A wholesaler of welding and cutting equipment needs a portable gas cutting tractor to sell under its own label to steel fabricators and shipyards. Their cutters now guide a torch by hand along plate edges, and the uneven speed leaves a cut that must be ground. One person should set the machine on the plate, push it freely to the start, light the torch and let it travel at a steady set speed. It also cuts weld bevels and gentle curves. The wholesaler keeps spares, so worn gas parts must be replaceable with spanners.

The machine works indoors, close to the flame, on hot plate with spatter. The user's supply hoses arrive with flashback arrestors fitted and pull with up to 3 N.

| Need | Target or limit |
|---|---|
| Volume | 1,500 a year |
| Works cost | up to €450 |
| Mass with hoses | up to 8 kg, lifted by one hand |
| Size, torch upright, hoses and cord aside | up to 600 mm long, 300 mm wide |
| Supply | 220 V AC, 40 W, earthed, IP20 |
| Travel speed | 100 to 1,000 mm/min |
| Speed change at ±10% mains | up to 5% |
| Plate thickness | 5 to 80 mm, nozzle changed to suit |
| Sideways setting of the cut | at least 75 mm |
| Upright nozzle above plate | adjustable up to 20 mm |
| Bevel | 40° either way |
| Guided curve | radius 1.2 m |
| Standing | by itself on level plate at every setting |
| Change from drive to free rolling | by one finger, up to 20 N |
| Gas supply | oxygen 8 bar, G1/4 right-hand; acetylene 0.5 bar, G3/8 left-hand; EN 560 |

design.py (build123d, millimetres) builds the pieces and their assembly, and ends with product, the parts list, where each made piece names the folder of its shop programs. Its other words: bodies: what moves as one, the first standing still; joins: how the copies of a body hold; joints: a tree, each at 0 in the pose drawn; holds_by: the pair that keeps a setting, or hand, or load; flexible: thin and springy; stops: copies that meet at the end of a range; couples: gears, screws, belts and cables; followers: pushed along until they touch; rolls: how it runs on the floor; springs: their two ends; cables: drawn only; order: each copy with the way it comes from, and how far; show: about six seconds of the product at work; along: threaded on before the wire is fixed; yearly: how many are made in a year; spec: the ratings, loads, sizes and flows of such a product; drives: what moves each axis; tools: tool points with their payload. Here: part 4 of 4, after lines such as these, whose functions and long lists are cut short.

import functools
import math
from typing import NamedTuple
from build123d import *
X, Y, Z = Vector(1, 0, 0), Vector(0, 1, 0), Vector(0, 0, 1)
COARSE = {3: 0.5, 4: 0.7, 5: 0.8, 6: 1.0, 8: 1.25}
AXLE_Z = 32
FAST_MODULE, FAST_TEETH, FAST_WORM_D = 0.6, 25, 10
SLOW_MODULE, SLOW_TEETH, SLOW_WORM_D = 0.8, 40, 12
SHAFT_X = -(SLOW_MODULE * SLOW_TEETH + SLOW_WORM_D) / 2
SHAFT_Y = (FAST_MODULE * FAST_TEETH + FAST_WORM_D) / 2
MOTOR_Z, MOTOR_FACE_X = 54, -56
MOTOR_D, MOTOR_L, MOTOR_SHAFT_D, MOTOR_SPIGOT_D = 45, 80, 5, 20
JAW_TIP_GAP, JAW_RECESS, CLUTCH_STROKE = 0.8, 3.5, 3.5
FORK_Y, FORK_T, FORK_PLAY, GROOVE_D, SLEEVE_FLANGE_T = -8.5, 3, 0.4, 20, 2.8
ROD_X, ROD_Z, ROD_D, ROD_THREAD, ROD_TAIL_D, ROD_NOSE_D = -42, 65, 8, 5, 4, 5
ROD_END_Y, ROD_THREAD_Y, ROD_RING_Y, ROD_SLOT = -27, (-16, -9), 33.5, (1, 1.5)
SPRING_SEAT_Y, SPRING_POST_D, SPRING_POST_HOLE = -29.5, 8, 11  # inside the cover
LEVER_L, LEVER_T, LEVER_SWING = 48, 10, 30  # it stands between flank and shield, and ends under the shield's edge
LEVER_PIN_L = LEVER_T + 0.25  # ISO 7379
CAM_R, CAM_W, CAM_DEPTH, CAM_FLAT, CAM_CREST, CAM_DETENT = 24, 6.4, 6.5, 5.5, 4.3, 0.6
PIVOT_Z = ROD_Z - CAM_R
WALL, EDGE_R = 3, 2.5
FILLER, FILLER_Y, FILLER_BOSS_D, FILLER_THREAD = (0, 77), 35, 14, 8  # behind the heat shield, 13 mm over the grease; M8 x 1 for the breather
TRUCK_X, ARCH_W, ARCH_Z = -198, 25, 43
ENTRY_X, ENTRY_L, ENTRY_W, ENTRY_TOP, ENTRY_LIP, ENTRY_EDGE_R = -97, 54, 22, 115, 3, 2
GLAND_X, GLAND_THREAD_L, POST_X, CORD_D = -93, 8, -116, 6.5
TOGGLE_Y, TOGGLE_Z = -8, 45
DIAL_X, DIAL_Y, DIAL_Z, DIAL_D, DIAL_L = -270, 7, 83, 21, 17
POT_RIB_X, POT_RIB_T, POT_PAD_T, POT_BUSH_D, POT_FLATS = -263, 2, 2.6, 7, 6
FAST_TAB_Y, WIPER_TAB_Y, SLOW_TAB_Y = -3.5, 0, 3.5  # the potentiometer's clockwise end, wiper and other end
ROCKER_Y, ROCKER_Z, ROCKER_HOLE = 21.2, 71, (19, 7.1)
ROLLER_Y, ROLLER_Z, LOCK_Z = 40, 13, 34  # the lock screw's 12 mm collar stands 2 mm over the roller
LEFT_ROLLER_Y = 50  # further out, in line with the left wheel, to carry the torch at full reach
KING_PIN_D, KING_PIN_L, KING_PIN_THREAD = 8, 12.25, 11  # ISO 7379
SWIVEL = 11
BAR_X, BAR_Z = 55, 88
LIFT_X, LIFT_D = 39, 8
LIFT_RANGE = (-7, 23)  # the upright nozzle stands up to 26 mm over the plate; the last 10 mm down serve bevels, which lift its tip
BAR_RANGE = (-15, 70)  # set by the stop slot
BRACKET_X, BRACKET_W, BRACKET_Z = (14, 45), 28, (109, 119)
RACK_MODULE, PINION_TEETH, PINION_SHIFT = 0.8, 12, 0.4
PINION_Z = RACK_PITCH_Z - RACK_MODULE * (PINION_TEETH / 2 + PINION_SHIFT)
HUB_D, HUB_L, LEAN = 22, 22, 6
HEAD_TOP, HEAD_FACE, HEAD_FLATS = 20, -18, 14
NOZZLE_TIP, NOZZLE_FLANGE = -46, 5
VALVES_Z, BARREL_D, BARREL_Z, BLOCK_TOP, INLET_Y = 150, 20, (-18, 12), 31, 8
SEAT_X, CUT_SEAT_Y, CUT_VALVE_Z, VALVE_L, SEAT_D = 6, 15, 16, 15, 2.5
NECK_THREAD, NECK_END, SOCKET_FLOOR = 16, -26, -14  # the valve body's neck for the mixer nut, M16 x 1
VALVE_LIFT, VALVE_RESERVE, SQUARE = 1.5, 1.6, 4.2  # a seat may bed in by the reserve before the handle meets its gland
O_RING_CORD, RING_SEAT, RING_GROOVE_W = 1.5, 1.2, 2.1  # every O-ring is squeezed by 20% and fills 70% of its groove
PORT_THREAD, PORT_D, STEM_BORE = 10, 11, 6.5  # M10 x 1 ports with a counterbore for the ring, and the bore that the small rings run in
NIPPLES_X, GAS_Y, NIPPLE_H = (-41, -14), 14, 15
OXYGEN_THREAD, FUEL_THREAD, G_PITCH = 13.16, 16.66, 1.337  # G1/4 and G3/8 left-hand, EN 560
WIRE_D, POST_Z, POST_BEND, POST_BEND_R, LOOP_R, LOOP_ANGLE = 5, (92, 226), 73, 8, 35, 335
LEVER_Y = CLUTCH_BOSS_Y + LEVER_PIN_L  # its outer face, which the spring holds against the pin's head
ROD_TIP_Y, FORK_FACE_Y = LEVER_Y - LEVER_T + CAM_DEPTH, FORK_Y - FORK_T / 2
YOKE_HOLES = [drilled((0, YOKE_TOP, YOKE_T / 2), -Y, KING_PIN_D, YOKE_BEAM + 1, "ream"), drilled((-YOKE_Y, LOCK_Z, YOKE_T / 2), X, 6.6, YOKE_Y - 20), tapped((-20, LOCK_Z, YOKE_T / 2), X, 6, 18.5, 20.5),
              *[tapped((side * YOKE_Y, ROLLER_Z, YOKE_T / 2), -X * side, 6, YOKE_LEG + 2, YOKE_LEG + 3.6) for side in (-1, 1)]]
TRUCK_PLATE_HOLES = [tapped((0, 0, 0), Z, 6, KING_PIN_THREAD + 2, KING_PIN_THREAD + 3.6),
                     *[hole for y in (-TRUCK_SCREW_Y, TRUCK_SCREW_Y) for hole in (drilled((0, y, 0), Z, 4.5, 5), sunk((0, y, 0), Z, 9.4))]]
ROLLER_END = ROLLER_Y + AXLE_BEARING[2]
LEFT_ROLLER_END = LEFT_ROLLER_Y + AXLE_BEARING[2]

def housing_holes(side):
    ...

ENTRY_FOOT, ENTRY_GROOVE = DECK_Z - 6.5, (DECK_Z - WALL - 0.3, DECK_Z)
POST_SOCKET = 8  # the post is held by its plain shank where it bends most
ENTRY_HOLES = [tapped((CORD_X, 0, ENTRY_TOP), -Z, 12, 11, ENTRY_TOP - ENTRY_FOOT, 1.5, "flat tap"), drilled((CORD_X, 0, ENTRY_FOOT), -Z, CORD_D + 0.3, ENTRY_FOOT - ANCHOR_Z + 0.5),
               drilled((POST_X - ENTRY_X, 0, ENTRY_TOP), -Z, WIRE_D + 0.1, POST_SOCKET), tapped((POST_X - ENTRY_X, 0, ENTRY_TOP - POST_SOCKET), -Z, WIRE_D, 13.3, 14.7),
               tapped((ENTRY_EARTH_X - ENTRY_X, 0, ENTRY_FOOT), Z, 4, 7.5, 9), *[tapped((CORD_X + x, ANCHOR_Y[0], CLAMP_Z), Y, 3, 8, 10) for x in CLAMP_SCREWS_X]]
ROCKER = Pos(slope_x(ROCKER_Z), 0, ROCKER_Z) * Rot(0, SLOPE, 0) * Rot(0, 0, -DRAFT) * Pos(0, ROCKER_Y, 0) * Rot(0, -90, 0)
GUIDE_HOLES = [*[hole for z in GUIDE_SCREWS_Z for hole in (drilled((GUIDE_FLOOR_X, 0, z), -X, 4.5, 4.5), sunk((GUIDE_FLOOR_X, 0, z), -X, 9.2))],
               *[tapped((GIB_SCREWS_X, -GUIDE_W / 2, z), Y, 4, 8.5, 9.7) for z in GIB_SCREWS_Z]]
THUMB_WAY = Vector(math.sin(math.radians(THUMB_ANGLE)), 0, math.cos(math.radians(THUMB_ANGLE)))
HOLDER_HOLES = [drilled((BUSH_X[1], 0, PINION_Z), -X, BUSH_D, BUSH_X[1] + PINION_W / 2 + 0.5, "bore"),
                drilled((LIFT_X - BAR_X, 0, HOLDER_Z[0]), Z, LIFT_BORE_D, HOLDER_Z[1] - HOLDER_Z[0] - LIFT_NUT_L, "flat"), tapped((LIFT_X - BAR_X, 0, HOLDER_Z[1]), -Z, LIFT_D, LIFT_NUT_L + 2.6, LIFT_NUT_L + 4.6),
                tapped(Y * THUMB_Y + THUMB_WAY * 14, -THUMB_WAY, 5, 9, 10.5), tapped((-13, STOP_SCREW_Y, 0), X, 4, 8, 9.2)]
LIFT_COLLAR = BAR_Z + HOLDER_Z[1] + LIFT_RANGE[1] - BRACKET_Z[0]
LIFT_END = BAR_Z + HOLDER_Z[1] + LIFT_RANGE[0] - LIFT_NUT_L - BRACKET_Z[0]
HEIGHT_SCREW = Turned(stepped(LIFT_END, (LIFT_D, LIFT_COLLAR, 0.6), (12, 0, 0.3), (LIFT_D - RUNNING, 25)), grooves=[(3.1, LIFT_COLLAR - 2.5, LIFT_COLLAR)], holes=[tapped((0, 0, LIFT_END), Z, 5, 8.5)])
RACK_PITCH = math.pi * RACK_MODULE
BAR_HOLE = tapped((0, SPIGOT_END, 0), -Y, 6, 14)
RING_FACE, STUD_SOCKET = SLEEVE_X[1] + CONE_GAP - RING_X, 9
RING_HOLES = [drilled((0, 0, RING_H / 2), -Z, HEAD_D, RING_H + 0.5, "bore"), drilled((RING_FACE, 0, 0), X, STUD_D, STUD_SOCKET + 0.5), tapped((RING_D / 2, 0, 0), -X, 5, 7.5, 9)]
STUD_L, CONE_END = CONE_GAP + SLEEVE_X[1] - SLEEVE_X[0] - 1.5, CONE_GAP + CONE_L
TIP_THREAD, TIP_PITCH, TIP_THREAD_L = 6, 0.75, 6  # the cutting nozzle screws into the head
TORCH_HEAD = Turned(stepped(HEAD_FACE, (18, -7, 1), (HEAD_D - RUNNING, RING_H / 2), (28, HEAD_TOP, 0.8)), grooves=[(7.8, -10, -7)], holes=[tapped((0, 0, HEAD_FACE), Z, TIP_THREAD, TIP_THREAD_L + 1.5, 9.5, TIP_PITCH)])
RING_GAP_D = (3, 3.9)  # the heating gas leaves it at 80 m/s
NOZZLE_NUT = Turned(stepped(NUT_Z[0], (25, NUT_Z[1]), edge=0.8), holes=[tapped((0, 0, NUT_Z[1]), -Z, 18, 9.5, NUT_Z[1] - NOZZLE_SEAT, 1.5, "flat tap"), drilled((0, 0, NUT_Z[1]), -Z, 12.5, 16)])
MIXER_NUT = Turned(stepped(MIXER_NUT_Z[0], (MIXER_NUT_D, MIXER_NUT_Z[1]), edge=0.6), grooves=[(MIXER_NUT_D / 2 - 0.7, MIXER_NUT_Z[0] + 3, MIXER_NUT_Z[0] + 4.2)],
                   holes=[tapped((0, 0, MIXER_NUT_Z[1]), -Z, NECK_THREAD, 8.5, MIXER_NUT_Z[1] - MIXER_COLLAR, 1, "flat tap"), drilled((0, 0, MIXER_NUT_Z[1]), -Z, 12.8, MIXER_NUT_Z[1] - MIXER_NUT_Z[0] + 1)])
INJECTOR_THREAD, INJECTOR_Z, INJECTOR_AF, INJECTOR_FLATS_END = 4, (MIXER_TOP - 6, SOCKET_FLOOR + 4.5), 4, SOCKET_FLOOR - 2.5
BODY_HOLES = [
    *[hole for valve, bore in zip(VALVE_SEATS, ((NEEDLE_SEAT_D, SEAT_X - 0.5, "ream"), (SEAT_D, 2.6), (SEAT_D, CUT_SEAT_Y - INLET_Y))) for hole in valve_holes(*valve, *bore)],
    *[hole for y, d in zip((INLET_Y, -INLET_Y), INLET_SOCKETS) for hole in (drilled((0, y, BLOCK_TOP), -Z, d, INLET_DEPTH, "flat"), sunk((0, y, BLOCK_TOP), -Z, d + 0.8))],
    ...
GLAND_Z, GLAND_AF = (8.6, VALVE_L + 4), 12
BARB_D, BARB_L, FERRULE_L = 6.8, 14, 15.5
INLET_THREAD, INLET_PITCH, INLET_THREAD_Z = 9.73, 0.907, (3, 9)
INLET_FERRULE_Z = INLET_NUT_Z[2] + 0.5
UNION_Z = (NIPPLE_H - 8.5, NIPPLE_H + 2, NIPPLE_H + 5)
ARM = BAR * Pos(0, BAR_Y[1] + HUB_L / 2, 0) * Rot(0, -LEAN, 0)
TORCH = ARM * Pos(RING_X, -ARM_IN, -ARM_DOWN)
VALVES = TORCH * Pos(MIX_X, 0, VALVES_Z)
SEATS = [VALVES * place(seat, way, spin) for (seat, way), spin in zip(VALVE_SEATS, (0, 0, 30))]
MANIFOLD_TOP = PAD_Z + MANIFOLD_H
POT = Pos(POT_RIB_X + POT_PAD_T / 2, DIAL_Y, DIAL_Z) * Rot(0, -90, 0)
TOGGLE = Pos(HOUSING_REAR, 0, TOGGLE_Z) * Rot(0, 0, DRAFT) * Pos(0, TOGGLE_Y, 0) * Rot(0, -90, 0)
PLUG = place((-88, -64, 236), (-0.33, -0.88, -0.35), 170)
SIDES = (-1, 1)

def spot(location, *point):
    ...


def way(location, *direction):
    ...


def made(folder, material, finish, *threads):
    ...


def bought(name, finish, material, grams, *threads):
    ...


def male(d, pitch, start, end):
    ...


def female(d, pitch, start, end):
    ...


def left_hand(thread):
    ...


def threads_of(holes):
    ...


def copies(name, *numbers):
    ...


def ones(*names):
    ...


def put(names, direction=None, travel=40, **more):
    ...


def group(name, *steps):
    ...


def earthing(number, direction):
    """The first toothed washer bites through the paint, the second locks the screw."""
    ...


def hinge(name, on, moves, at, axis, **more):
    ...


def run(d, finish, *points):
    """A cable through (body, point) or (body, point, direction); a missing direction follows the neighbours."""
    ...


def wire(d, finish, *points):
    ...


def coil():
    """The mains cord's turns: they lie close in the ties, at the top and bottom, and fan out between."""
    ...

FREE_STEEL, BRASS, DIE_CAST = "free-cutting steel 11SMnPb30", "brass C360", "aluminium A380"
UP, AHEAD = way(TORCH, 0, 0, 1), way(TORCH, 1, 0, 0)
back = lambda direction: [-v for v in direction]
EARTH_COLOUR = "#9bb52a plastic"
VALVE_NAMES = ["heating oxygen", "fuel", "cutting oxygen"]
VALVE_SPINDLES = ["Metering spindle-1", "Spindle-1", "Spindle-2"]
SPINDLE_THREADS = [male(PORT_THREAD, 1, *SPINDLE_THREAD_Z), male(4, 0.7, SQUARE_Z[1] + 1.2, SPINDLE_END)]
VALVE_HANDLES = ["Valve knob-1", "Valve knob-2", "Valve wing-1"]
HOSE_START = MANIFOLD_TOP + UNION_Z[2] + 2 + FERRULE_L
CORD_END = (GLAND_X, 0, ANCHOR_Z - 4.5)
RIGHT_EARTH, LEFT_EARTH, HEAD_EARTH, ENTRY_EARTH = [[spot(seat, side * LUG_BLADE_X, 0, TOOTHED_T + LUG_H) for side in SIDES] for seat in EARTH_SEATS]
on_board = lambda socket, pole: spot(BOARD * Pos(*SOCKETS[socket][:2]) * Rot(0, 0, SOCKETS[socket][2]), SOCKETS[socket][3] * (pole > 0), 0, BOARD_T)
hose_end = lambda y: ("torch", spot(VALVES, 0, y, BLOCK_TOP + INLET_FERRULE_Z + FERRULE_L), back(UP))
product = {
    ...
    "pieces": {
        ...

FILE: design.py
        "Left shell": made("left_shell", DIE_CAST, "#77736f paint", *threads_of(housing_holes(1))),
        "Rating plate": made("rating_plate", "aluminium 5052-H32", "aluminium"),
        "Right grip": made("right_grip", "PA6-GF30 V0", "#28282a plastic"),
        "Left grip": made("left_grip", "PA6-GF30 V0", "#28282a plastic"),
        "Control board": made("control_board", "FR4", "green"),
        "Barrier": made("barrier", "PC V0", "black plastic"),
        "Entry block": made("entry_block", "aluminium 6061-T6", "#77736f paint", *threads_of(ENTRY_HOLES)),
        "Cord guide": made("cord_guide", "stainless steel 304", "stainless steel", male(WIRE_D, 0.8, 0, ENTRY_TOP - POST_SOCKET - POST_Z[0])),
        "Truck plate": made("truck_plate", "mild steel S235", "zinc steel", *threads_of(TRUCK_PLATE_HOLES)),
        "Truck yoke": made("truck_yoke", "mild steel S235", "blackened steel", *threads_of(YOKE_HOLES)),
        "Roller sleeve": made("roller_sleeve", FREE_STEEL, "blackened steel"),
        "Left roller sleeve": made("left_roller_sleeve", FREE_STEEL, "blackened steel"),
        "Shield back": made("shield_back", "steel DC01", "#221e1c paint"),
        "Shield core": made("shield_core", "stainless steel 304", "stainless steel"),
        "Shield face": made("shield_face", "copper", "copper"),
        "Shield spacer": made("shield_spacer", FREE_STEEL, "blackened steel"),
        "Slide guide": made("slide_guide", "steel C45", "blackened steel", *threads_of(GUIDE_HOLES)),
        "Gib": made("gib", BRASS, "brass"),
        "Screw bracket": made("screw_bracket", FREE_STEEL, "steel"),
        "Height screw": made("height_screw", FREE_STEEL, "blackened steel", male(LIFT_D, 1.25, LIFT_END, LIFT_COLLAR - 2.5), *threads_of(HEIGHT_SCREW.holes)),
        "Bar holder": made("bar_holder", "cast steel", "dark grey steel", *threads_of(HOLDER_HOLES)),
        "Pinion": made("pinion", "steel C45", "steel"),
        "Pinion bush": made("pinion_bush", "phosphor bronze", "bronze"),
        "Cross bar": made("cross_bar", "steel C45", "dark grey steel", *threads_of([BAR_HOLE])),
        "Torch arm": made("torch_arm", "brass CC754S", "bronze"),
        "Torch ring": made("torch_ring", "brass CC754S", "bronze", *threads_of(RING_HOLES)),
        "Tilt stud": made("tilt_stud", "stainless steel 304", "stainless steel", male(6, 1, STUD_L + 2, STUD_L + 13)),
        "Torch head": made("torch_head", BRASS, "brass", male(18, 1.5, HEAD_FACE, -10), *threads_of(TORCH_HEAD.holes)),
        "Cutting nozzle": made("cutting_nozzle", BRASS, "brass", male(TIP_THREAD, TIP_PITCH, HEAD_FACE + 1.2, HEAD_FACE + TIP_THREAD_L)),
        "Heating nozzle": made("heating_nozzle", "copper", "copper"),
        "Nozzle nut": made("nozzle_nut", BRASS, "brass", *threads_of(NOZZLE_NUT.holes)),
        "Mixing tube": made("mixing_tube", BRASS, "brass"),
        "Oxygen tube": made("oxygen_tube", "brass C260", "brass"),
        "Mixer": made("mixer", BRASS, "brass"),
        "Injector": made("injector", BRASS, "brass", male(INJECTOR_THREAD, 0.5, SOCKET_FLOOR + 1, INJECTOR_Z[1])),
        "Valve body": made("valve_body", "brass CW617N", "brass", male(NECK_THREAD, 1, NECK_END, BARREL_Z[0] - 2), *threads_of(BODY_HOLES)),
        "Spindle": made("spindle", "stainless steel 303", "stainless steel", *SPINDLE_THREADS),
        "Metering spindle": made("metering_spindle", "stainless steel 303", "stainless steel", *SPINDLE_THREADS),
        "Gland": made("gland", BRASS, "brass", male(PORT_THREAD, 1, GLAND_Z[0], VALVE_L - RING_GROOVE_W)),
        "Valve knob": made("valve_knob", "aluminium 6061-T6", "aluminium"),
        "Valve wing": made("valve_wing", "brass CC754S", "brass"),
        "Oxygen inlet": made("oxygen_inlet", BRASS, "brass", male(INLET_THREAD, INLET_PITCH, *INLET_THREAD_Z)),
        "Fuel inlet": made("fuel_inlet", BRASS, "brass", left_hand(male(INLET_THREAD, INLET_PITCH, *INLET_THREAD_Z))),
        "Manifold": made("manifold", BRASS, "brass"),
        "Manifold plug": made("manifold_plug", BRASS, "brass"),
        "Oxygen nipple": made("oxygen_nipple", BRASS, "brass", male(OXYGEN_THREAD, G_PITCH, 5, NIPPLE_H)),
        "Fuel nipple": made("fuel_nipple", BRASS, "brass", left_hand(male(FUEL_THREAD, G_PITCH, 5, NIPPLE_H))),
        "Mixer nut": made("mixer_nut", BRASS, "brass", *threads_of(MIXER_NUT.holes)),
        "Tube spigot": made("tube_spigot", BRASS, "brass"),
        "Clutch sleeve": made("clutch_sleeve", "steel C45", "steel"),
        "Clutch fork": made("clutch_fork", "mild steel S235", "steel"),
        "Shift rod": made("shift_rod", "steel C45", "blackened steel", male(ROD_THREAD, COARSE[ROD_THREAD], *ROD_THREAD_Y)),
        "Clutch lever": made("clutch_lever", "steel C45", "blackened steel"),
        "Clutch spring": made("clutch_spring", "spring steel", "steel"),
        **{name: {"bought": standard} for name, standard in {
            "Dowel": "ISO2338 3x16", "Stop washer": "ISO7089 M5", "Screw M5x8": "ISO4762 M5x8", "Screw M4x10": "ISO4762 M4x10", "Screw M4x16": "ISO4762 M4x16", "Screw M4x20": "ISO4762 M4x20", "Screw M4x45": "ISO4762 M4x45",
            "Screw M5x16": "ISO4762 M5x16", "Countersunk screw M4": "ISO10642 M4x10", "Roller screw": "ISO7380 M6x20", "Left roller screw": "ISO7380 M6x30", "Shield bolt": "ISO4017 M6x40",
            "Arm bolt": "ISO4017 M6x16", "Board screw": "ISO7045 M3x10", "Clamp screw": "ISO7045 M3x10", "Earth screw": "ISO7045 M4x8", "Grip screw": "TAPPING 2.9x13", "Ring screw": "ISO4026 M5x6", "Washer M6": "ISO7089 M6",
            "Wing nut": "DIN315 M6", "Handle nut": "ISO10511 M4", "Guide nut": "ISO4035 M5", "Fork nut": "ISO4032 M5", "Rivet": "RIVET 3x6",
            "Bearing outer": "BEARING 6000", "Bearing inner": "BEARING 6000", "Shaft bearing outer": "BEARING 626", "Shaft bearing inner": "BEARING 626"}.items()},
        "Screw M4x12": {"bought": "ISO4762 M4x12", "finish": "zinc steel"},
        "Wheel screw": {"bought": "ISO10642 M3x10", "finish": "zinc steel"},
        "Cord gland": {"bought": "GLAND M12", "finish": "black plastic"},
        "Cord grommet": bought("rubber sleeve grommet for a 10.5 mm hole, bore 6.8", "black rubber", "rubber CR", 0.7),
        "Cord clamp": bought("nylon cord grip bar for 6 to 7 mm cord, holes 14 mm apart", "white plastic", "PA6", 0.6),
        "Plate rivet": bought("round head grooved pin ISO 8746 2x3", "steel", "steel", 0.1),
        "Shim": bought("shim ring DIN 988 18x25x0.25", "steel", "steel", 0.5),
        "Board spacer": bought("nylon spacer 3.2 x 6 x 2", "white plastic", "PA6", 0.05),
        "O-ring": bought("O-ring 4 x 1.5, EPDM 70 for oxygen and acetylene", "black rubber", "rubber EPDM", 0.04),
        "Sealing ring": bought("O-ring 8.5 x 1.5, EPDM 70 for oxygen and acetylene", "black rubber", "rubber EPDM", 0.07),
        "Clamp washer": bought("thick washer DIN 7349 M6", "zinc steel", "steel", 4.6),
        "Spring washer": bought("spring washer DIN 127 B M6", "zinc steel", "spring steel", 0.8),
        "Disc spring": {**bought("disc spring DIN 2093 C 16, 16 x 8.2 x 0.4", "blackened steel", "spring steel", 0.5), "flexible": True},
        "Motor": bought("permanent-magnet DC motor 180 V 20 W 5000 rpm, 45 mm, with thermal cut-out, gearbox flange with seal seat and O-ring groove, and ground, cross-drilled shaft", "zinc steel", "steel", 620),
        "Motor rotor": bought("permanent-magnet DC motor 180 V 20 W 5000 rpm, 45 mm, with thermal cut-out, gearbox flange with seal seat and O-ring groove, and ground, cross-drilled shaft", "steel", "steel", 20),
        "Fan": bought("press-on fan impeller 42 mm with steel clamp ring, for a 5 mm shaft", "white plastic", "PA6", 3),
        "Worm pin": bought("spring pin ISO 8752 2x8", "blackened steel", "spring steel", 0.2),
        "Wheel pin": bought("spring pin ISO 8752 2.5x12", "blackened steel", "spring steel", 0.4),
        "Height knob pin": bought("spring pin ISO 8752 3x18", "blackened steel", "spring steel", 0.7),
        "Bar knob pin": bought("spring pin ISO 8752 3x14", "blackened steel", "spring steel", 0.6),
        "Gear key": bought("parallel key DIN 6885 A 4x4x12", "steel", "steel C45", 1.4),
        "Wheel key": bought("parallel key DIN 6885 A 2x2x6, brass", "brass", "brass", 0.2),  # a wedged wheel shears it at 10 N m, before the bronze teeth give at 15
        "Motor seal": bought("rotary shaft lip seal 5x12x5", "black rubber", "rubber NBR", 0.8),
        "Motor O-ring": bought("O-ring 17.5 x 1.5, NBR 70", "black rubber", "rubber NBR", 0.13),
        "Rod O-ring": bought("O-ring 5.5 x 1.5, NBR 70", "black rubber", "rubber NBR", 0.05),
        "Breather": bought("screw-in breather M8 x 1 with oil-tight membrane", "stainless steel", "stainless steel", 7, male(FILLER_THREAD, 1, 0, -7)),
        "Breather washer": bought("sealing washer DIN 7603 A 8 x 11.5", "aluminium", "aluminium", 0.15),
        "Shaft seal": bought("lip seal G 10x17x3", "black rubber", "rubber NBR", 1),
        "Large washer": bought("washer ISO 7093 M6", "zinc steel", "steel", 2.8),
        "Toothed washer": bought("toothed lock washer DIN 6798 A M4", "zinc steel", "steel", 0.1),
        "Earth lug": bought("double earth tab 4.8 x 0.8, bent, for M4", "tin", "brass", 1),
        "King pin": bought("shoulder screw ISO 7379 8x12, M6", "blackened steel", "steel", 12, male(6, 1, -KING_PIN_L, -KING_PIN_L - KING_PIN_THREAD)),
        "Lever pin": bought("shoulder screw ISO 7379 8x10, M6", "zinc steel", "steel", 11, male(6, 1, -LEVER_PIN_L, -LEVER_PIN_L - KING_PIN_THREAD)),
        "Lock screw": bought("knurled thumb screw DIN 464 M6x35", "zinc steel", "steel", 33, male(6, 1, 0, -35)),
        "Gib screw": bought("slotted cheese head screw M4x20 with dog point", "steel", "steel", 2.5, male(4, 0.7, 0, -17.5)),
        "Stop screw": bought("set screw ISO 4028 M4x8 with dog point", "blackened steel", "steel", 0.6, male(4, 0.7, 0, -5.8)),
        "Thumb screw": bought("knurled thumb screw DIN 464 M5x10", "steel", "steel", 15, male(5, 0.8, 0, -10)),
        "Height knob": bought("star knob 48 mm with steel bush, bore 8", "#222224 plastic", "bakelite", 32),
        "Bar knob": bought("star knob 36 mm, bore 8, cast iron", "dark grey steel", "cast iron", 62),
        "Potentiometer": bought("potentiometer 2M2 reverse-log, 350 V, bush with two flats, insulated shaft 4 mm", "zinc steel", "steel", 6, male(POT_BUSH_D, 0.75, 0, 6.5)),
        "Potentiometer shaft": bought("potentiometer 2M2 reverse-log, 350 V, bush with two flats, insulated shaft 4 mm", "black plastic", "PA6", 1),
        "Potentiometer nut": bought("panel nut M7x0.75", "zinc steel", "steel", 0.5, female(POT_BUSH_D, 0.75, 0, 2)),
        "Speed knob": bought("push-on fluted knob 21 mm for a 4 mm D shaft", "#e2561f plastic", "ABS", 4),
        "Mains switch": bought("slim rocker switch, two-pole, 250 V 6 A", "black plastic", "PA6", 4),
        "Mains switch rocker": bought("slim rocker switch, two-pole, 250 V 6 A", "#e8dcae plastic", "PC", 1),
        "Reversing switch": bought("toggle switch, two-pole on-off-on, 250 V 3 A", "black plastic", "PA6", 6, male(6.35, 0.635, -WALL, 5)),
        "Reversing switch lever": bought("toggle switch, two-pole on-off-on, 250 V 3 A", "chrome", "brass", 1),
        "Lever cap": bought("push-on toggle cap", "#c8481e plastic", "PVC", 1.5),
        "Cable tie": bought("cable tie 3.6 x 140", "white plastic", "PA6", 0.6),
        "Switch nut": bought("panel nut 1/4-40", "chrome", "brass", 0.6, female(6.35, 0.635, 0, 2)),
        "Mains plug": bought("rubber mains cord H05RR-F 3G0.75, 2 m, with angled plug CEE 7/7 250 V 16 A", "#2c2a29 plastic", "PVC", 170),
        "Oxygen union tail": bought("hose tail EN 560 for G1/4, 6.3 mm", "brass", "brass", 5),
        "Fuel union tail": bought("hose tail EN 560 for G3/8, 6.3 mm", "brass", "brass", 7),
        "Oxygen union nut": bought("union nut EN 560 G1/4", "brass", "brass", 15, female(OXYGEN_THREAD, G_PITCH, UNION_Z[0], NIPPLE_H)),
        "Fuel union nut": bought("union nut EN 560 G3/8 left-hand", "brass", "brass", 16, left_hand(female(FUEL_THREAD, G_PITCH, UNION_Z[0], NIPPLE_H))),
        "Hose tail": bought("hose tail EN 560 for G1/8, 6.3 mm", "brass", "brass", 4),
        "Oxygen inlet nut": bought("union nut EN 560 G1/8", "brass", "brass", 4.5, female(INLET_THREAD, INLET_PITCH, *INLET_THREAD_Z)),
        "Fuel inlet nut": bought("union nut EN 560 G1/8 left-hand", "brass", "brass", 4.5, left_hand(female(INLET_THREAD, INLET_PITCH, *INLET_THREAD_Z))),
        "Ferrule": bought("crimp ferrule for 11 mm braided gas hose", "zinc steel", "steel", 4),
    },
    "bodies": {
        "frame": ["Gear case-1"],
        "slow wheel": ["Slow worm wheel-1"],
        "clutch sleeve": ["Clutch sleeve-1"],
        "shifter": ones("Shift rod", "Rod O-ring", "Clutch fork", "Fork nut"),
        "clutch lever": ["Clutch lever-1"],
        "axle": [*ones("Axle", "Gear key"), *[copy for name in ("Wheel key", "Bearing inner", "Drive wheel", "Wheel washer", "Wheel screw") for copy in copies(name, 1, 2)]],
        "worm shaft": [*ones("Worm shaft", "Fast worm wheel", "Wheel pin"), *copies("Shaft bearing inner", 1, 2)],
        "rotor": ones("Motor rotor", "Motor worm", "Worm pin", "Fan"),
        "truck": [*ones("Truck yoke", "Lock screw", "Roller sleeve", "Left roller sleeve", "Roller screw", "Left roller screw"), *copies("Bearing inner", 3, 4), *copies("Washer M6", 1, 2)],
        "right roller": ["Bearing outer-3"],
        "left roller": ["Bearing outer-4"],
        "height screw": ones("Height screw", "Height knob", "Height knob pin", "Stop washer", "Screw M5x8"),
        "holder": ones("Bar holder", "Pinion bush", "Thumb screw", "Stop screw"),
        "pinion": ones("Pinion", "Bar knob", "Bar knob pin"),
        "bar": ones("Cross bar", "Clamp washer", "Spring washer", "Arm bolt"),
        "arm": ["Torch arm-1"],
        "torch": [*ones("Torch ring", "Tilt stud", "Wing nut", "Ring screw", "Torch head", "Cutting nozzle", "Heating nozzle", "Nozzle nut", "Mixing tube", "Oxygen tube", "Mixer", "Mixer nut", "Tube spigot", "Injector", "Valve body"),
                  "Clamp washer-2", "O-ring-7", *copies("Gland", 1, 2, 3), *copies("Sealing ring", 1, 2, 3, 4), *ones("Oxygen inlet", "Fuel inlet", "Oxygen inlet nut", "Fuel inlet nut"), *copies("Hose tail", 1, 2), *copies("Ferrule", 1, 2)],
        **{f"{name} spindle": [VALVE_SPINDLES[k - 1], *copies("O-ring", k, k + 3), f"Handle nut-{k}", VALVE_HANDLES[k - 1]] for k, name in enumerate(VALVE_NAMES, 1)},
        "speed knob": ones("Potentiometer shaft", "Speed knob"),
        "rocker": ["Mains switch rocker-1"],
        "lever": ones("Reversing switch lever", "Lever cap"),
        "plug": ["Mains plug-1"],
    },
    "joins": [
        *[[a, b, "press"] for a, b in [
            ("Dowel-1", "Gear case-1"), ("Dowel-2", "Gear case-1"), ("Cord grommet-1", "Entry block-1"), ("Plate rivet-1", "Right shell-1"), ("Plate rivet-2", "Right shell-1"), ("Fan-1", "Motor rotor-1"), ("Worm pin-1", "Motor worm-1"), ("Wheel pin-1", "Fast worm wheel-1"),
            ("Shaft bearing inner-2", "Worm shaft-1"), ("Bearing inner-1", "Axle-1"), ("Bearing inner-2", "Axle-1"), ("Shaft seal-1", "Gear cover-1"), ("Shaft seal-2", "Gear case-1"), ("Motor seal-1", "Motor-1"),
            ("Height knob pin-1", "Height screw-1"), ("Bar knob pin-1", "Pinion-1"), ("Speed knob-1", "Potentiometer shaft-1"), ("Lever cap-1", "Reversing switch lever-1")]],
        *[[a, b, "solder"] for a, b in [
            ("Tilt stud-1", "Torch ring-1"), ("Mixing tube-1", "Mixer-1"), ("Mixing tube-1", "Torch head-1"), ("Oxygen tube-1", "Torch head-1"), ("Oxygen tube-1", "Tube spigot-1"),
            ("Oxygen inlet-1", "Valve body-1"), ("Fuel inlet-1", "Valve body-1"),
            *[(copy, "Manifold-1") for name in ("Manifold plug", "Oxygen nipple", "Fuel nipple") for copy in copies(name, 1, 2)]]],
        *[[f"Ferrule-{k}", tail, "crimp"] for k, tail in enumerate(["Hose tail-1", "Hose tail-2", "Oxygen union tail-1", "Fuel union tail-1"], 1)],
        ["Pinion bush-1", "Bar holder-1", "glue"], ["Shaft bearing inner-1", "Worm shaft-1", "glue"],  # retaining compound
        ["Mains switch-1", "Left grip-1", "snap"],
        *[[screw_copy, seat, "glue"] for seat, screws in {
            "Truck plate-1": ["King pin-1"], "Truck yoke-1": ones("Roller screw", "Left roller screw"), "Axle-1": copies("Wheel screw", 1, 2), "Slide guide-1": copies("Gib screw", 1, 2), "Bar holder-1": ["Stop screw-1"], "Height screw-1": ["Screw M5x8-1"],
            "Shift rod-1": ["Fork nut-1"], "Gear case-1": ["Bearing cap-1", "Lever pin-1", *copies("Screw M4x10", 1, 2, 3), *copies("Countersunk screw M4", 3, 4), *copies("Screw M4x20", 1, 2), "Screw M5x16-2"]}.items() for screw_copy in screws],
    ],
    "joints": [
        hinge("travel", "frame", "slow wheel", (0, 0, AXLE_Z), Y),
        hinge("free roll", "slow wheel", "axle", (0, SHAFT_Y, AXLE_Z), Y, after={"clutch lever": LEVER_SWING}, holds_by=["Clutch sleeve-1", "Slow worm wheel-1"]),
        hinge("clutch lever", "frame", "clutch lever", (ROD_X, LEVER_Y - LEVER_T / 2, PIVOT_Z), -Y, range=[0, LEVER_SWING], holds_by=["Shift rod-1", "Clutch lever-1"]),
        {"name": "shift rod", "type": "slide", "on": "frame", "moves": "shifter", "at": [ROD_X, FORK_Y, ROD_Z], "axis": list(-Y), "range": [0, CLUTCH_STROKE + CAM_DETENT]},
        {"name": "clutch sleeve", "type": "slide", "on": "axle", "moves": "clutch sleeve", "at": [0, FORK_Y, AXLE_Z], "axis": list(-Y), "range": [0, CLUTCH_STROKE + CAM_DETENT]},
        hinge("worm shaft", "frame", "worm shaft", (SHAFT_X, SHAFT_Y, AXLE_Z), Z),
        hinge("motor", "frame", "rotor", (MOTOR_FACE_X, 0, MOTOR_Z), X),
        hinge("swivel", "frame", "truck", (TRUCK_X, 0, LOCK_Z), Z, range=[-SWIVEL, SWIVEL], holds_by=["Lock screw-1", "King pin-1"]),
        hinge("right roller", "truck", "right roller", (TRUCK_X, -(ROLLER_Y + ROLLER_END) / 2, ROLLER_Z), Y),
        hinge("left roller", "truck", "left roller", (TRUCK_X, (LEFT_ROLLER_Y + LEFT_ROLLER_END) / 2, ROLLER_Z), Y),
        hinge("height knob", "frame", "height screw", (LIFT_X, 0, BRACKET_Z[0]), Z, range=[-LIFT_RANGE[1] * 360 / COARSE[LIFT_D], -LIFT_RANGE[0] * 360 / COARSE[LIFT_D]], holds_by=["Disc spring-1", "Height knob-1"]),
        {"name": "height", "type": "slide", "on": "frame", "moves": "holder", "at": [LIFT_X, 0, BAR_Z], "axis": list(Z), "range": list(LIFT_RANGE)},
        {"name": "bar slide", "type": "slide", "on": "holder", "moves": "bar", "at": [BAR_X, 0, BAR_Z], "axis": list(Y), "range": list(BAR_RANGE), "holds_by": ["Thumb screw-1", "Cross bar-1"]},
        hinge("bar knob", "holder", "pinion", (BAR_X, 0, BAR_Z + PINION_Z), X),

        hinge("arm swing", "bar", "arm", spot(ARM, 0, 0, 0), -Y, range=[-LEAN, 120], holds_by=["Clamp washer-1", "Torch arm-1"]),
        hinge("torch tilt", "arm", "torch", spot(TORCH, RING_FACE, 0, 0), AHEAD, range=[-85, 45], holds_by=["Tilt stud-1", "Torch arm-1"]),
        *[{"name": name, "type": "screw", "on": "torch", "moves": f"{name} spindle", "at": spot(seat, 0, 0, 0), "axis": way(seat, 0, 0, 1), "pitch": 1, "range": [0, 360 * VALVE_LIFT],
           "holds_by": [f"O-ring-{k}", f"Gland-{k}"]} for k, (name, seat) in enumerate(zip(VALVE_NAMES, SEATS), 1)],
        hinge("speed", "frame", "speed knob", (DIAL_X, DIAL_Y, DIAL_Z), -X, range=[-135, 135], holds_by=["Potentiometer-1", "Potentiometer shaft-1"]),
        hinge("mains", "frame", "rocker", spot(ROCKER, 0, 0, 0), way(ROCKER, 0, 1, 0), range=[0, 14], holds_by=["Mains switch-1", "Mains switch rocker-1"]),
        hinge("direction", "frame", "lever", spot(TOGGLE, 0, 0, 3.5), way(TOGGLE, 0, 1, 0), range=[-12, 12], holds_by=["Reversing switch-1", "Reversing switch lever-1"]),
        hinge("plug", "frame", "plug", spot(PLUG, 46, 0, -23), way(PLUG, 1, 0, 0), slack=True),
    ],
    "stops": [
        *[{"joint": "clutch lever", "at": end, "between": ["Clutch lever-1", "Shift rod-1"]} for end in (0, LEVER_SWING)],
        {"joint": "height", "at": LIFT_RANGE[0], "between": ["Bar holder-1", "Stop washer-1"]},
        {"joint": "height", "at": LIFT_RANGE[1], "between": ["Bar holder-1", "Height screw-1"]},
        *[{"joint": "bar slide", "at": end, "between": ["Cross bar-1", "Stop screw-1"]} for end in BAR_RANGE],
        *[stop for k, name in enumerate(VALVE_NAMES, 1) for stop in ({"joint": name, "at": 0, "between": [VALVE_SPINDLES[k - 1], "Valve body-1"]}, {"joint": name, "at": 360 * VALVE_LIFT, "between": [VALVE_SPINDLES[k - 1], f"Gland-{k}"]})],
    ],
    "couples": [
        {"follows": "worm shaft", "drive": "travel", "ratio": -SLOW_TEETH, "between": ["Worm shaft-1", "Slow worm wheel-1"]},
        {"follows": "motor", "drive": "worm shaft", "ratio": -FAST_TEETH, "between": ["Motor worm-1", "Fast worm wheel-1"]},
        {"follows": "clutch sleeve", "drive": "shift rod", "ratio": 1, "between": ["Clutch sleeve-1", "Clutch fork-1"]},
        {"follows": "height", "drive": "height knob", "ratio": -COARSE[LIFT_D] / 360, "between": ["Bar holder-1", "Height screw-1"]},
        {"follows": "bar knob", "drive": "bar slide", "ratio": -360 / (RACK_PITCH * PINION_TEETH), "between": ["Pinion-1", "Cross bar-1"]},
    ],
    "followers": [{"joint": "shift rod", "between": ["Shift rod-1", "Clutch lever-1"], "toward": -1}],
    "springs": [{"copy": "Clutch spring-1", "from": ["frame", [ROD_X, SPRING_SEAT_Y, ROD_Z]], "to": ["shifter", [ROD_X, FORK_FACE_Y, ROD_Z]]}],
    "rolls": {"along": [1, 0, 0], "wheels": [["travel", "Drive wheel-1", "Drive wheel-2"], ["right roller", "Bearing outer-3"], ["left roller", "Bearing outer-4"]], "driven_by": "travel"},
    # 0.038 N m at 5000 rpm, less 0.004 for the motor's seal, through 25:1 and 40:1 worms of about 40% each gives 5.4 N m at 1005 mm/min; the bronze wheel is rated at 2, and the treads slip at 0.6
    "drives": [{"joint": "travel", "by": ["Motor-1", "Motor rotor-1"], "rated": 2, "peak": 5, "speed": 30, "brake": False}],
    "tools": [{"on": "Heating nozzle-1", "at": spot(TORCH, 0, 0, NOZZLE_TIP), "payload_kg": 0.3}],  # the hoses' weight and drag
    # Mains, 220 V AC, 0.3 A: plug, cord, gland, grommet, cord clamp, two-pole rocker, board J1 with its 315 mA slow fuse in a socket. The tabs of switches and potentiometer are sleeved.
    # Earth: the cord's core ends on the entry block, in a loop that leaves it the last to go taut. Leads with flag receptacles go on to the gear case, which carries the motor,
    # to the right shell and to the left shell. Each tab is screwed to its piece on the bench; the last lead is long enough to be plugged with the left shell 100 mm off.
    # Armature rail, 15 to 180 V DC, 0.12 A (0.22 A rms): bridge and thyristor, J2, reversing switch, motor with its thermal cut-out.
    # A blocked motor draws 0.9 to 1.9 A rms, by the speed that is set, and opens the fuse within 10 s.
    # The board feeds the switch's middle tabs and the motor hangs on its upper pair; two crossed links to the lower pair turn the polarity round.
    # Speed input: J3.1 goes to the potentiometer's clockwise end and J3.3 to its wiper, so the knob takes the charging path from 1300 k (100 mm/min) to 112 k (1000 mm/min).
    # A link ties the wiper to the other end: a wiper that lifts gives the lowest speed.
    # J1, J2 and J3 are three different plugs. The two trimmers are set through the left vents, with the heat shield off.
    # There is no brake, encoder or sensor; the fan sits on the rotor; the rocker cuts the drive.
    "cables": [  # the two braided hoses are 550 mm long, for every reach and bevel; they are drawn plain
        *[run(11, colour, ("frame", (NIPPLES_X[1], side * GAS_Y, HOSE_START), Z), *[("frame", point) for point in bow], hose_end(-side * INLET_Y)) for colour, side, bow in (
            ("#77736c rubber", -1, ((-13, -33, 222), (7, -100, 336), (41, -70, 400), (62, -1, 401), (69, 82, 321))),
            ("#4a423b rubber", 1, ((-1, -21, 238), (23, -76, 358), (28, -47, 411), (25, 27, 409), (55, 79, 328))))],
        run(CORD_D, "black rubber", ("frame", CORD_END, Z), ("frame", (GLAND_X, 0, ENTRY_FOOT), Z), ("frame", (GLAND_X, 0, ENTRY_TOP + 24), Z),
            *[("frame", point) for point in ((-98, -10, 185), (-112, -24, 214), *coil(), (-160, -48, 140), (-176, -50, 180), (-160, -50, 228))], ("plug", spot(PLUG, 46, 0, -23), way(PLUG, -1, 0, 0))),
        wire(2, EARTH_COLOUR, (CORD_END, (-0.3, -0.7, -0.6)), (-99, -11, 78.5), (-112, -19, 78), (-123, -20, 85), (-114, -19, 93), (-94, -19, 92), (-81, -16, 88), (ENTRY_EARTH[1], (0.2, 1, 0))),
        wire(2, EARTH_COLOUR, (ENTRY_EARTH[0], Y), (-78, 16, 85), (-82, 21, 77), (-75, 25, 71), (HEAD_EARTH[0], X)),
        wire(2, EARTH_COLOUR, (HEAD_EARTH[1], -X), (-74, 9, 80), (-82, -6, 79.5), (-96, -17, 74), (-118, -17, 75), (-131, -12, 81), (RIGHT_EARTH[0], -X)),
        wire(2, EARTH_COLOUR, (RIGHT_EARTH[1], X), (-132, -5, 94), (-127, 9, 93), (-113, 18, 93), (-94, 19, 93), (-86, 21, 85), (-93, 23, 76), (-112, 21, 76), (-129, 14, 81), (LEFT_EARTH[0], -X)),
        *[wire(2, colour, (CORD_END, (-0.8, 0, -0.6)), (-106, y, 79.5), (-140, y, 83), (-170, y + 8, 82), (-212, y + 14, 80), (-226, ROCKER_Y + pole, 72), (spot(ROCKER, 3.5, pole, -16), way(ROCKER, 0, 0, 1)))
          for colour, y, pole in (("brown plastic", -1.5, -2), ("blue plastic", 1.5, 2))],
        *[wire(2, colour, (spot(ROCKER, -3.5, pole, -16), way(ROCKER, 0, 0, -1)), (-235, ROCKER_Y + pole, 55), (-218, 15 + pole, 54), (-180 - 2 * pole, 12 - pole, 59), (on_board("mains", pole), (0, -1, 0)))
          for colour, pole in (("brown plastic", -2), ("blue plastic", 2))],
        *[wire(1.6, colour, (on_board("motor", pole), (0, 1, 0)), (-214, 7 + pole, 57 - pole), (-229, TOGGLE_Y + 3 + pole, 50), (spot(TOGGLE, 0, 1.2 * pole, -18), way(TOGGLE, 0, 0, 1)))
          for colour, pole in (("red plastic", -2), ("black plastic", 2))],
        *[wire(1.6, colour, (spot(TOGGLE, 4.7, 1.2 * pole, -18), way(TOGGLE, 0, 0, -1)), (-220, 2 + pole, 53), (-183, 14 + pole, 52.5), (-168, 12 + pole, 34), (-154, 8 + pole, 24), (-138, 3 + pole, 24),
               ((MOTOR_FACE_X - MOTOR_L + 8, pole, MOTOR_Z - 21), (0.2, 0, 1)))
          for colour, pole in (("red plastic", -2), ("black plastic", 2))],
        *[wire(1.2, colour, (spot(TOGGLE, 4.7 * side, 2.4, -18), way(TOGGLE, 0, 0.6, -1)), *[spot(TOGGLE, x * side, y, z) for x, y, z in ((2, 6, -23 - side), (-5, 4.5, -25 - side), (-7, 0, -23 - side))],
               (spot(TOGGLE, -4.7 * side, -2.4, -18), way(TOGGLE, 0.3 * side, -0.3, 1)))
          for colour, side in (("black plastic", 1), ("red plastic", -1))],  # the crossed links
        *[wire(1.2, colour, (on_board("speed", pole), (0, 1, 0)), (-222, 3 + pole, 76 + pole / 2), (-242, DIAL_Y + pole, 74), (spot(POT, -9.5, tab, -5), (-0.7, 0, 0.7)))
          for colour, pole, tab in (("white plastic", -2, FAST_TAB_Y), ("grey plastic", 2, WIPER_TAB_Y))],
        wire(0.5, "tin", (spot(POT, -8, WIPER_TAB_Y, -5.3), way(POT, 0, 0, -1)), (spot(POT, -8, SLOW_TAB_Y / 2, -7.3), way(POT, 0, 1, 0)), (spot(POT, -8, SLOW_TAB_Y, -5.3), way(POT, 0, 0, 1))),  # the wiper's link
    ],
    "order": [
        group("motor", put(["Motor-1", "Motor rotor-1"]), put("Motor seal-1", X, 45), put("Motor O-ring-1", X, 45), put("Motor worm-1", X), put("Worm pin-1", Z), put("Fan-1", -X)),  # a thin sleeve takes the lip over the pin hole
        group("upright shaft", put("Worm shaft-1"), put("Fast worm wheel-1", Z, 60), put("Wheel pin-1", -Y), put(["Shaft bearing outer-2", "Shaft bearing inner-2"], Z)),
        group("axle", put("Axle-1"), put("Gear key-1", -X), put("Clutch sleeve-1", -Y, 60), put("Slow worm wheel-1", Y, 60), *[put([f"Bearing outer-{k}", f"Bearing inner-{k}"], Y * side) for k, side in enumerate(SIDES, 1)]),  # pressed on by their inner rings
        group("cover", put("Gear cover-1"), put("Shim-1", Y)),
        group("shift rod", put("Shift rod-1"), put("Rod O-ring-1", Y, 20)),
        group("holder", put("Bar holder-1"), put("Cross bar-1", -Y, 170), put("Stop screw-1", -X), put("Pinion-1", X, 50), put("Pinion bush-1", X), put("Bar knob-1", X), put("Bar knob pin-1", Z), put("Thumb screw-1", THUMB_WAY)),
        group("right shell", put("Right shell-1"), put(["Reversing switch-1", "Reversing switch lever-1"], path=[way(TOGGLE, 0, 0, -22), [0, 40, 0]]), put("Switch nut-1", way(TOGGLE, 0, 0, 1)), put("Lever cap-1", way(TOGGLE, 0, 0, 1)),
              put("Barrier-1", Y), put(copies("Board spacer", 1, 2, 3, 4), Y), put("Control board-1", Y), put(copies("Board screw", 1, 2, 3, 4), Y), *earthing(1, Y), put("Rating plate-1", Z), put(copies("Plate rivet", 1, 2), Z)),
        group("speed setter", put(["Potentiometer-1", "Potentiometer shaft-1"]), put("Potentiometer nut-1", -X), put("Speed knob-1", -X)),
        group("handle", put("Left grip-1"), put(["Mains switch-1", "Mains switch rocker-1"], way(ROCKER, 0, 0, 1)), put("@speed setter", -Y),  # its nut is now tightened on the pad, from the open side
              put("Right grip-1", -Y), put("Grip screw-1", Y)),
        group("entry", put("Entry block-1"), put("Cord guide-1", Z), put("Guide nut-1", -Z), put("Cord grommet-1", Z), put("Cord gland-1", Z), *earthing(4, -Z), put("Cord clamp-1", -Y), put(copies("Clamp screw", 1, 2), -Y)),  # on the cord
        group("left shell", put("Left shell-1"), *earthing(2, -Y)),
        group("truck", put("Truck yoke-1"), *[put(names, Y * side) for k, (side, roller) in enumerate(zip(SIDES, ("Roller", "Left roller")), 1) for names in (f"{roller} sleeve-1", [f"Bearing outer-{k + 2}", f"Bearing inner-{k + 2}"], f"Washer M6-{k}", f"{roller} screw-1")]),
        group("shield", put("Shield back-1"), put("Shield core-1", Y), put("Shield face-1", Y), put(copies("Rivet", *range(1, 9)), Y)),
        group("manifold", put("Manifold-1"), put(copies("Manifold plug", 1, 2), -X), put(copies("Oxygen nipple", 1, 2) + copies("Fuel nipple", 1, 2), Z)),
        *[group(f"spindle {k}", put(VALVE_SPINDLES[k - 1]), put(f"O-ring-{k}", way(seat, 0, 0, 1)), put(f"O-ring-{k + 3}", way(seat, 0, 0, 1))) for k, seat in enumerate(SEATS, 1)],
        *[group(f"gland {k}", put(f"Gland-{k}"), put(f"Sealing ring-{k}", way(seat, 0, 0, -1))) for k, seat in enumerate(SEATS, 1)],
        *[group(f"hose end {k}", put(f"Hose tail-{k}"), put(f"{gas} inlet nut-1", UP), put(f"Ferrule-{k}", UP)) for k, gas in enumerate(("Oxygen", "Fuel"), 1)],
        *[group(f"{gas} union", put(f"{gas} union tail-1"), put(f"{gas} union nut-1", Z), put(f"Ferrule-{k}", Z)) for k, gas in enumerate(("Oxygen", "Fuel"), 3)],
        group("mixer", put("Mixer-1"), put("Mixer nut-1", back(UP))),
        group("lance", put("Torch head-1"), put(ones("Mixing tube", "Oxygen tube"), UP), put("Tube spigot-1", UP), put("@mixer", UP), put(["Sealing ring-4", "O-ring-7"], UP)),  # the rings go on after brazing
        group("torch", put("Valve body-1"), put(ones("Oxygen inlet", "Fuel inlet"), UP), put("Injector-1", back(UP)), put("@lance", back(UP)),
              *[put(name, way(seat, 0, 0, 1)) for k, seat in enumerate(SEATS, 1) for name in (f"@spindle {k}", f"@gland {k}", VALVE_HANDLES[k - 1], f"Handle nut-{k}")]),
        group("ring", put("Torch ring-1"), put("Tilt stud-1", back(AHEAD))),
        group("mounted torch", put("@torch"), put("@ring", back(UP), 50), put("Ring screw-1", AHEAD), *[put(name, back(UP)) for name in ones("Cutting nozzle", "Heating nozzle", "Nozzle nut")]),
        put("Gear case-1"), put(copies("Dowel", 1, 2), -Y), put(["Shaft bearing outer-1", "Shaft bearing inner-1"], Z, 100),
        put("@motor", -X, 60), put(copies("Screw M4x10", 1, 2, 3), -X, 100), *earthing(3, -X),
        put("@upright shaft", Z, 100, lead=math.pi * FAST_TEETH * FAST_WORM_D, at=[SHAFT_X, SHAFT_Y, MOTOR_Z]), put("Bearing cap-1", Z),
        put("@axle", -Y, 80, lead=math.pi * SLOW_TEETH * SLOW_WORM_D, at=[0, 0, AXLE_Z]),
        put("Clutch fork-1", path=[[0, 0, 9.5], [0, -50, 0]]), put("@shift rod", Y, 80), put("Fork nut-1", -Y), put("Clutch spring-1", -Y),
        put("Gasket-1", -Y), put("@cover", -Y), put(copies("Screw M4x12", 1, 2, 3, 4), -Y), put("Shaft seal-1", -Y), put("Shaft seal-2", Y),
        put("Clutch lever-1", Y), put("Lever pin-1", Y),
        put("Breather washer-1", Y), put("Breather-1", Y),  # the grease goes in first, through this hole
        put("Slide guide-1", X), put(copies("Countersunk screw M4", 3, 4), X), put("@holder", Z, 70), put("Gib-1", Z, 90), put(copies("Gib screw", 1, 2), -Y),
        put("Height screw-1", Z, 70), put("Stop washer-1", -Z, 50), put("Screw M5x8-1", -Z, 50), put("Screw bracket-1", Z), put(copies("Screw M4x20", 1, 2), Z), put("Disc spring-1", Z), put("Height knob-1", Z), put("Height knob pin-1", -Y),
        put(copies("Wheel key", 1, 2), -X, 10), *[put(f"{name}-{k}", Y * side) for k, side in enumerate(SIDES, 1) for name in ("Drive wheel", "Wheel washer", "Wheel screw")],
        put("@right shell", -Y, 70), put(copies("Screw M4x12", 5, 6), -Y), put("@handle", Y, 50), put("@entry", Y), put("Mains plug-1", -Y), put("@left shell", Y, 70), put(copies("Screw M4x12", 7, 8), Y), put(ones("Screw M4x45", "Screw M4x16"), -Y, 60),
        put("Truck plate-1", -Z), put(copies("Countersunk screw M4", 1, 2), -Z), put("@truck", -Z), put("King pin-1", -Z), put("Lock screw-1", -Y, 50),
        put(copies("Shield spacer", 1, 2), Y), put("@shield", Y), put(copies("Large washer", 1, 2), Y), put(copies("Shield bolt", 1, 2), Y, 50),
        put("@manifold", Z), put(copies("Screw M5x16", 1, 2), Z),
        put("Torch arm-1", Y), put("Clamp washer-1", Y), put("Spring washer-1", Y), put("Arm bolt-1", Y), put("@mounted torch", AHEAD, 50), put("Clamp washer-2", back(AHEAD), 20), put("Wing nut-1", back(AHEAD), 20),
        put("@hose end 1", UP), put("@hose end 2", UP), put("@Oxygen union", Z), put("@Fuel union", Z), put(copies("Cable tie", 1, 2), in_place="tied"),
    ],
    "show": [
        {"move": {"height knob": -5760, "bar slide": 55, "heating oxygen": 70, "fuel": 75, "clutch lever": LEVER_SWING}, "seconds": 1.5},
        {"move": {"torch tilt": 30, "arm swing": -LEAN, "clutch lever": 0}, "seconds": 0.8},
        {"move": {"height knob": 576, "cutting oxygen": 450, "mains": 14, "direction": 12, "speed": -60}, "seconds": 1.2},
        {"move": {"travel": 360}, "seconds": 3, "steady": True},
        {"move": {"swivel": 8, "height knob": -1728, "torch tilt": 0}, "seconds": 0.8},
    ],
    "spec": {
        "size": [520, 280, 300], "grams": 7200, "volts": 220, "watts": 40, "ip": 20,
        "mates": [["Oxygen nipple-1", "G1/4"], ["Fuel nipple-1", "G3/8"], ["Oxygen inlet-1", "G1/8"], ["Fuel inlet-1", "G1/8"]],
        "hot": {"Heating nozzle-1": 250},
        "loads": [{"on": "Right grip-1", "newtons": 70, "way": list(Z)}, {"joint": "travel", "newton_metres": 2}, {"in": "Manifold-1", "bar": 8}, {"in": "Valve body-1", "bar": 8}],
        "work": [{"drive": "height knob", "by": "hand", "out": "height", "travel": LIFT_RANGE[1] - LIFT_RANGE[0], "newtons": 15}],
        "flows": [
            *[{"of": gas, "bar": bar, "in": [NIPPLES_X[0], y, MANIFOLD_TOP + 5], "out": [NIPPLES_X[1], y, HOSE_START - 3], "bore": 4} for gas, bar, y in (("oxygen", 8, -GAS_Y), ("acetylene", 0.5, GAS_Y))],
            *[{"of": gas, "bar": bar, "in": spot(VALVES, 0, y, BLOCK_TOP + INLET_FERRULE_Z + BARB_L - 2), "out": spot(TORCH, x, 0, NOZZLE_TIP + 3), "open": {valve: 360 * VALVE_LIFT}, "shut": {valve: 0}, "bore": bore}
              for valve, (gas, bar, y, x, bore) in zip(VALVE_NAMES, (("oxygen", 8, INLET_Y, sum(RING_GAP_D) / 4, 0.4), ("acetylene", 0.5, -INLET_Y, sum(RING_GAP_D) / 4, 0.4), ("oxygen", 8, INLET_Y, 0, 1.2)))],
        ],
    },
}
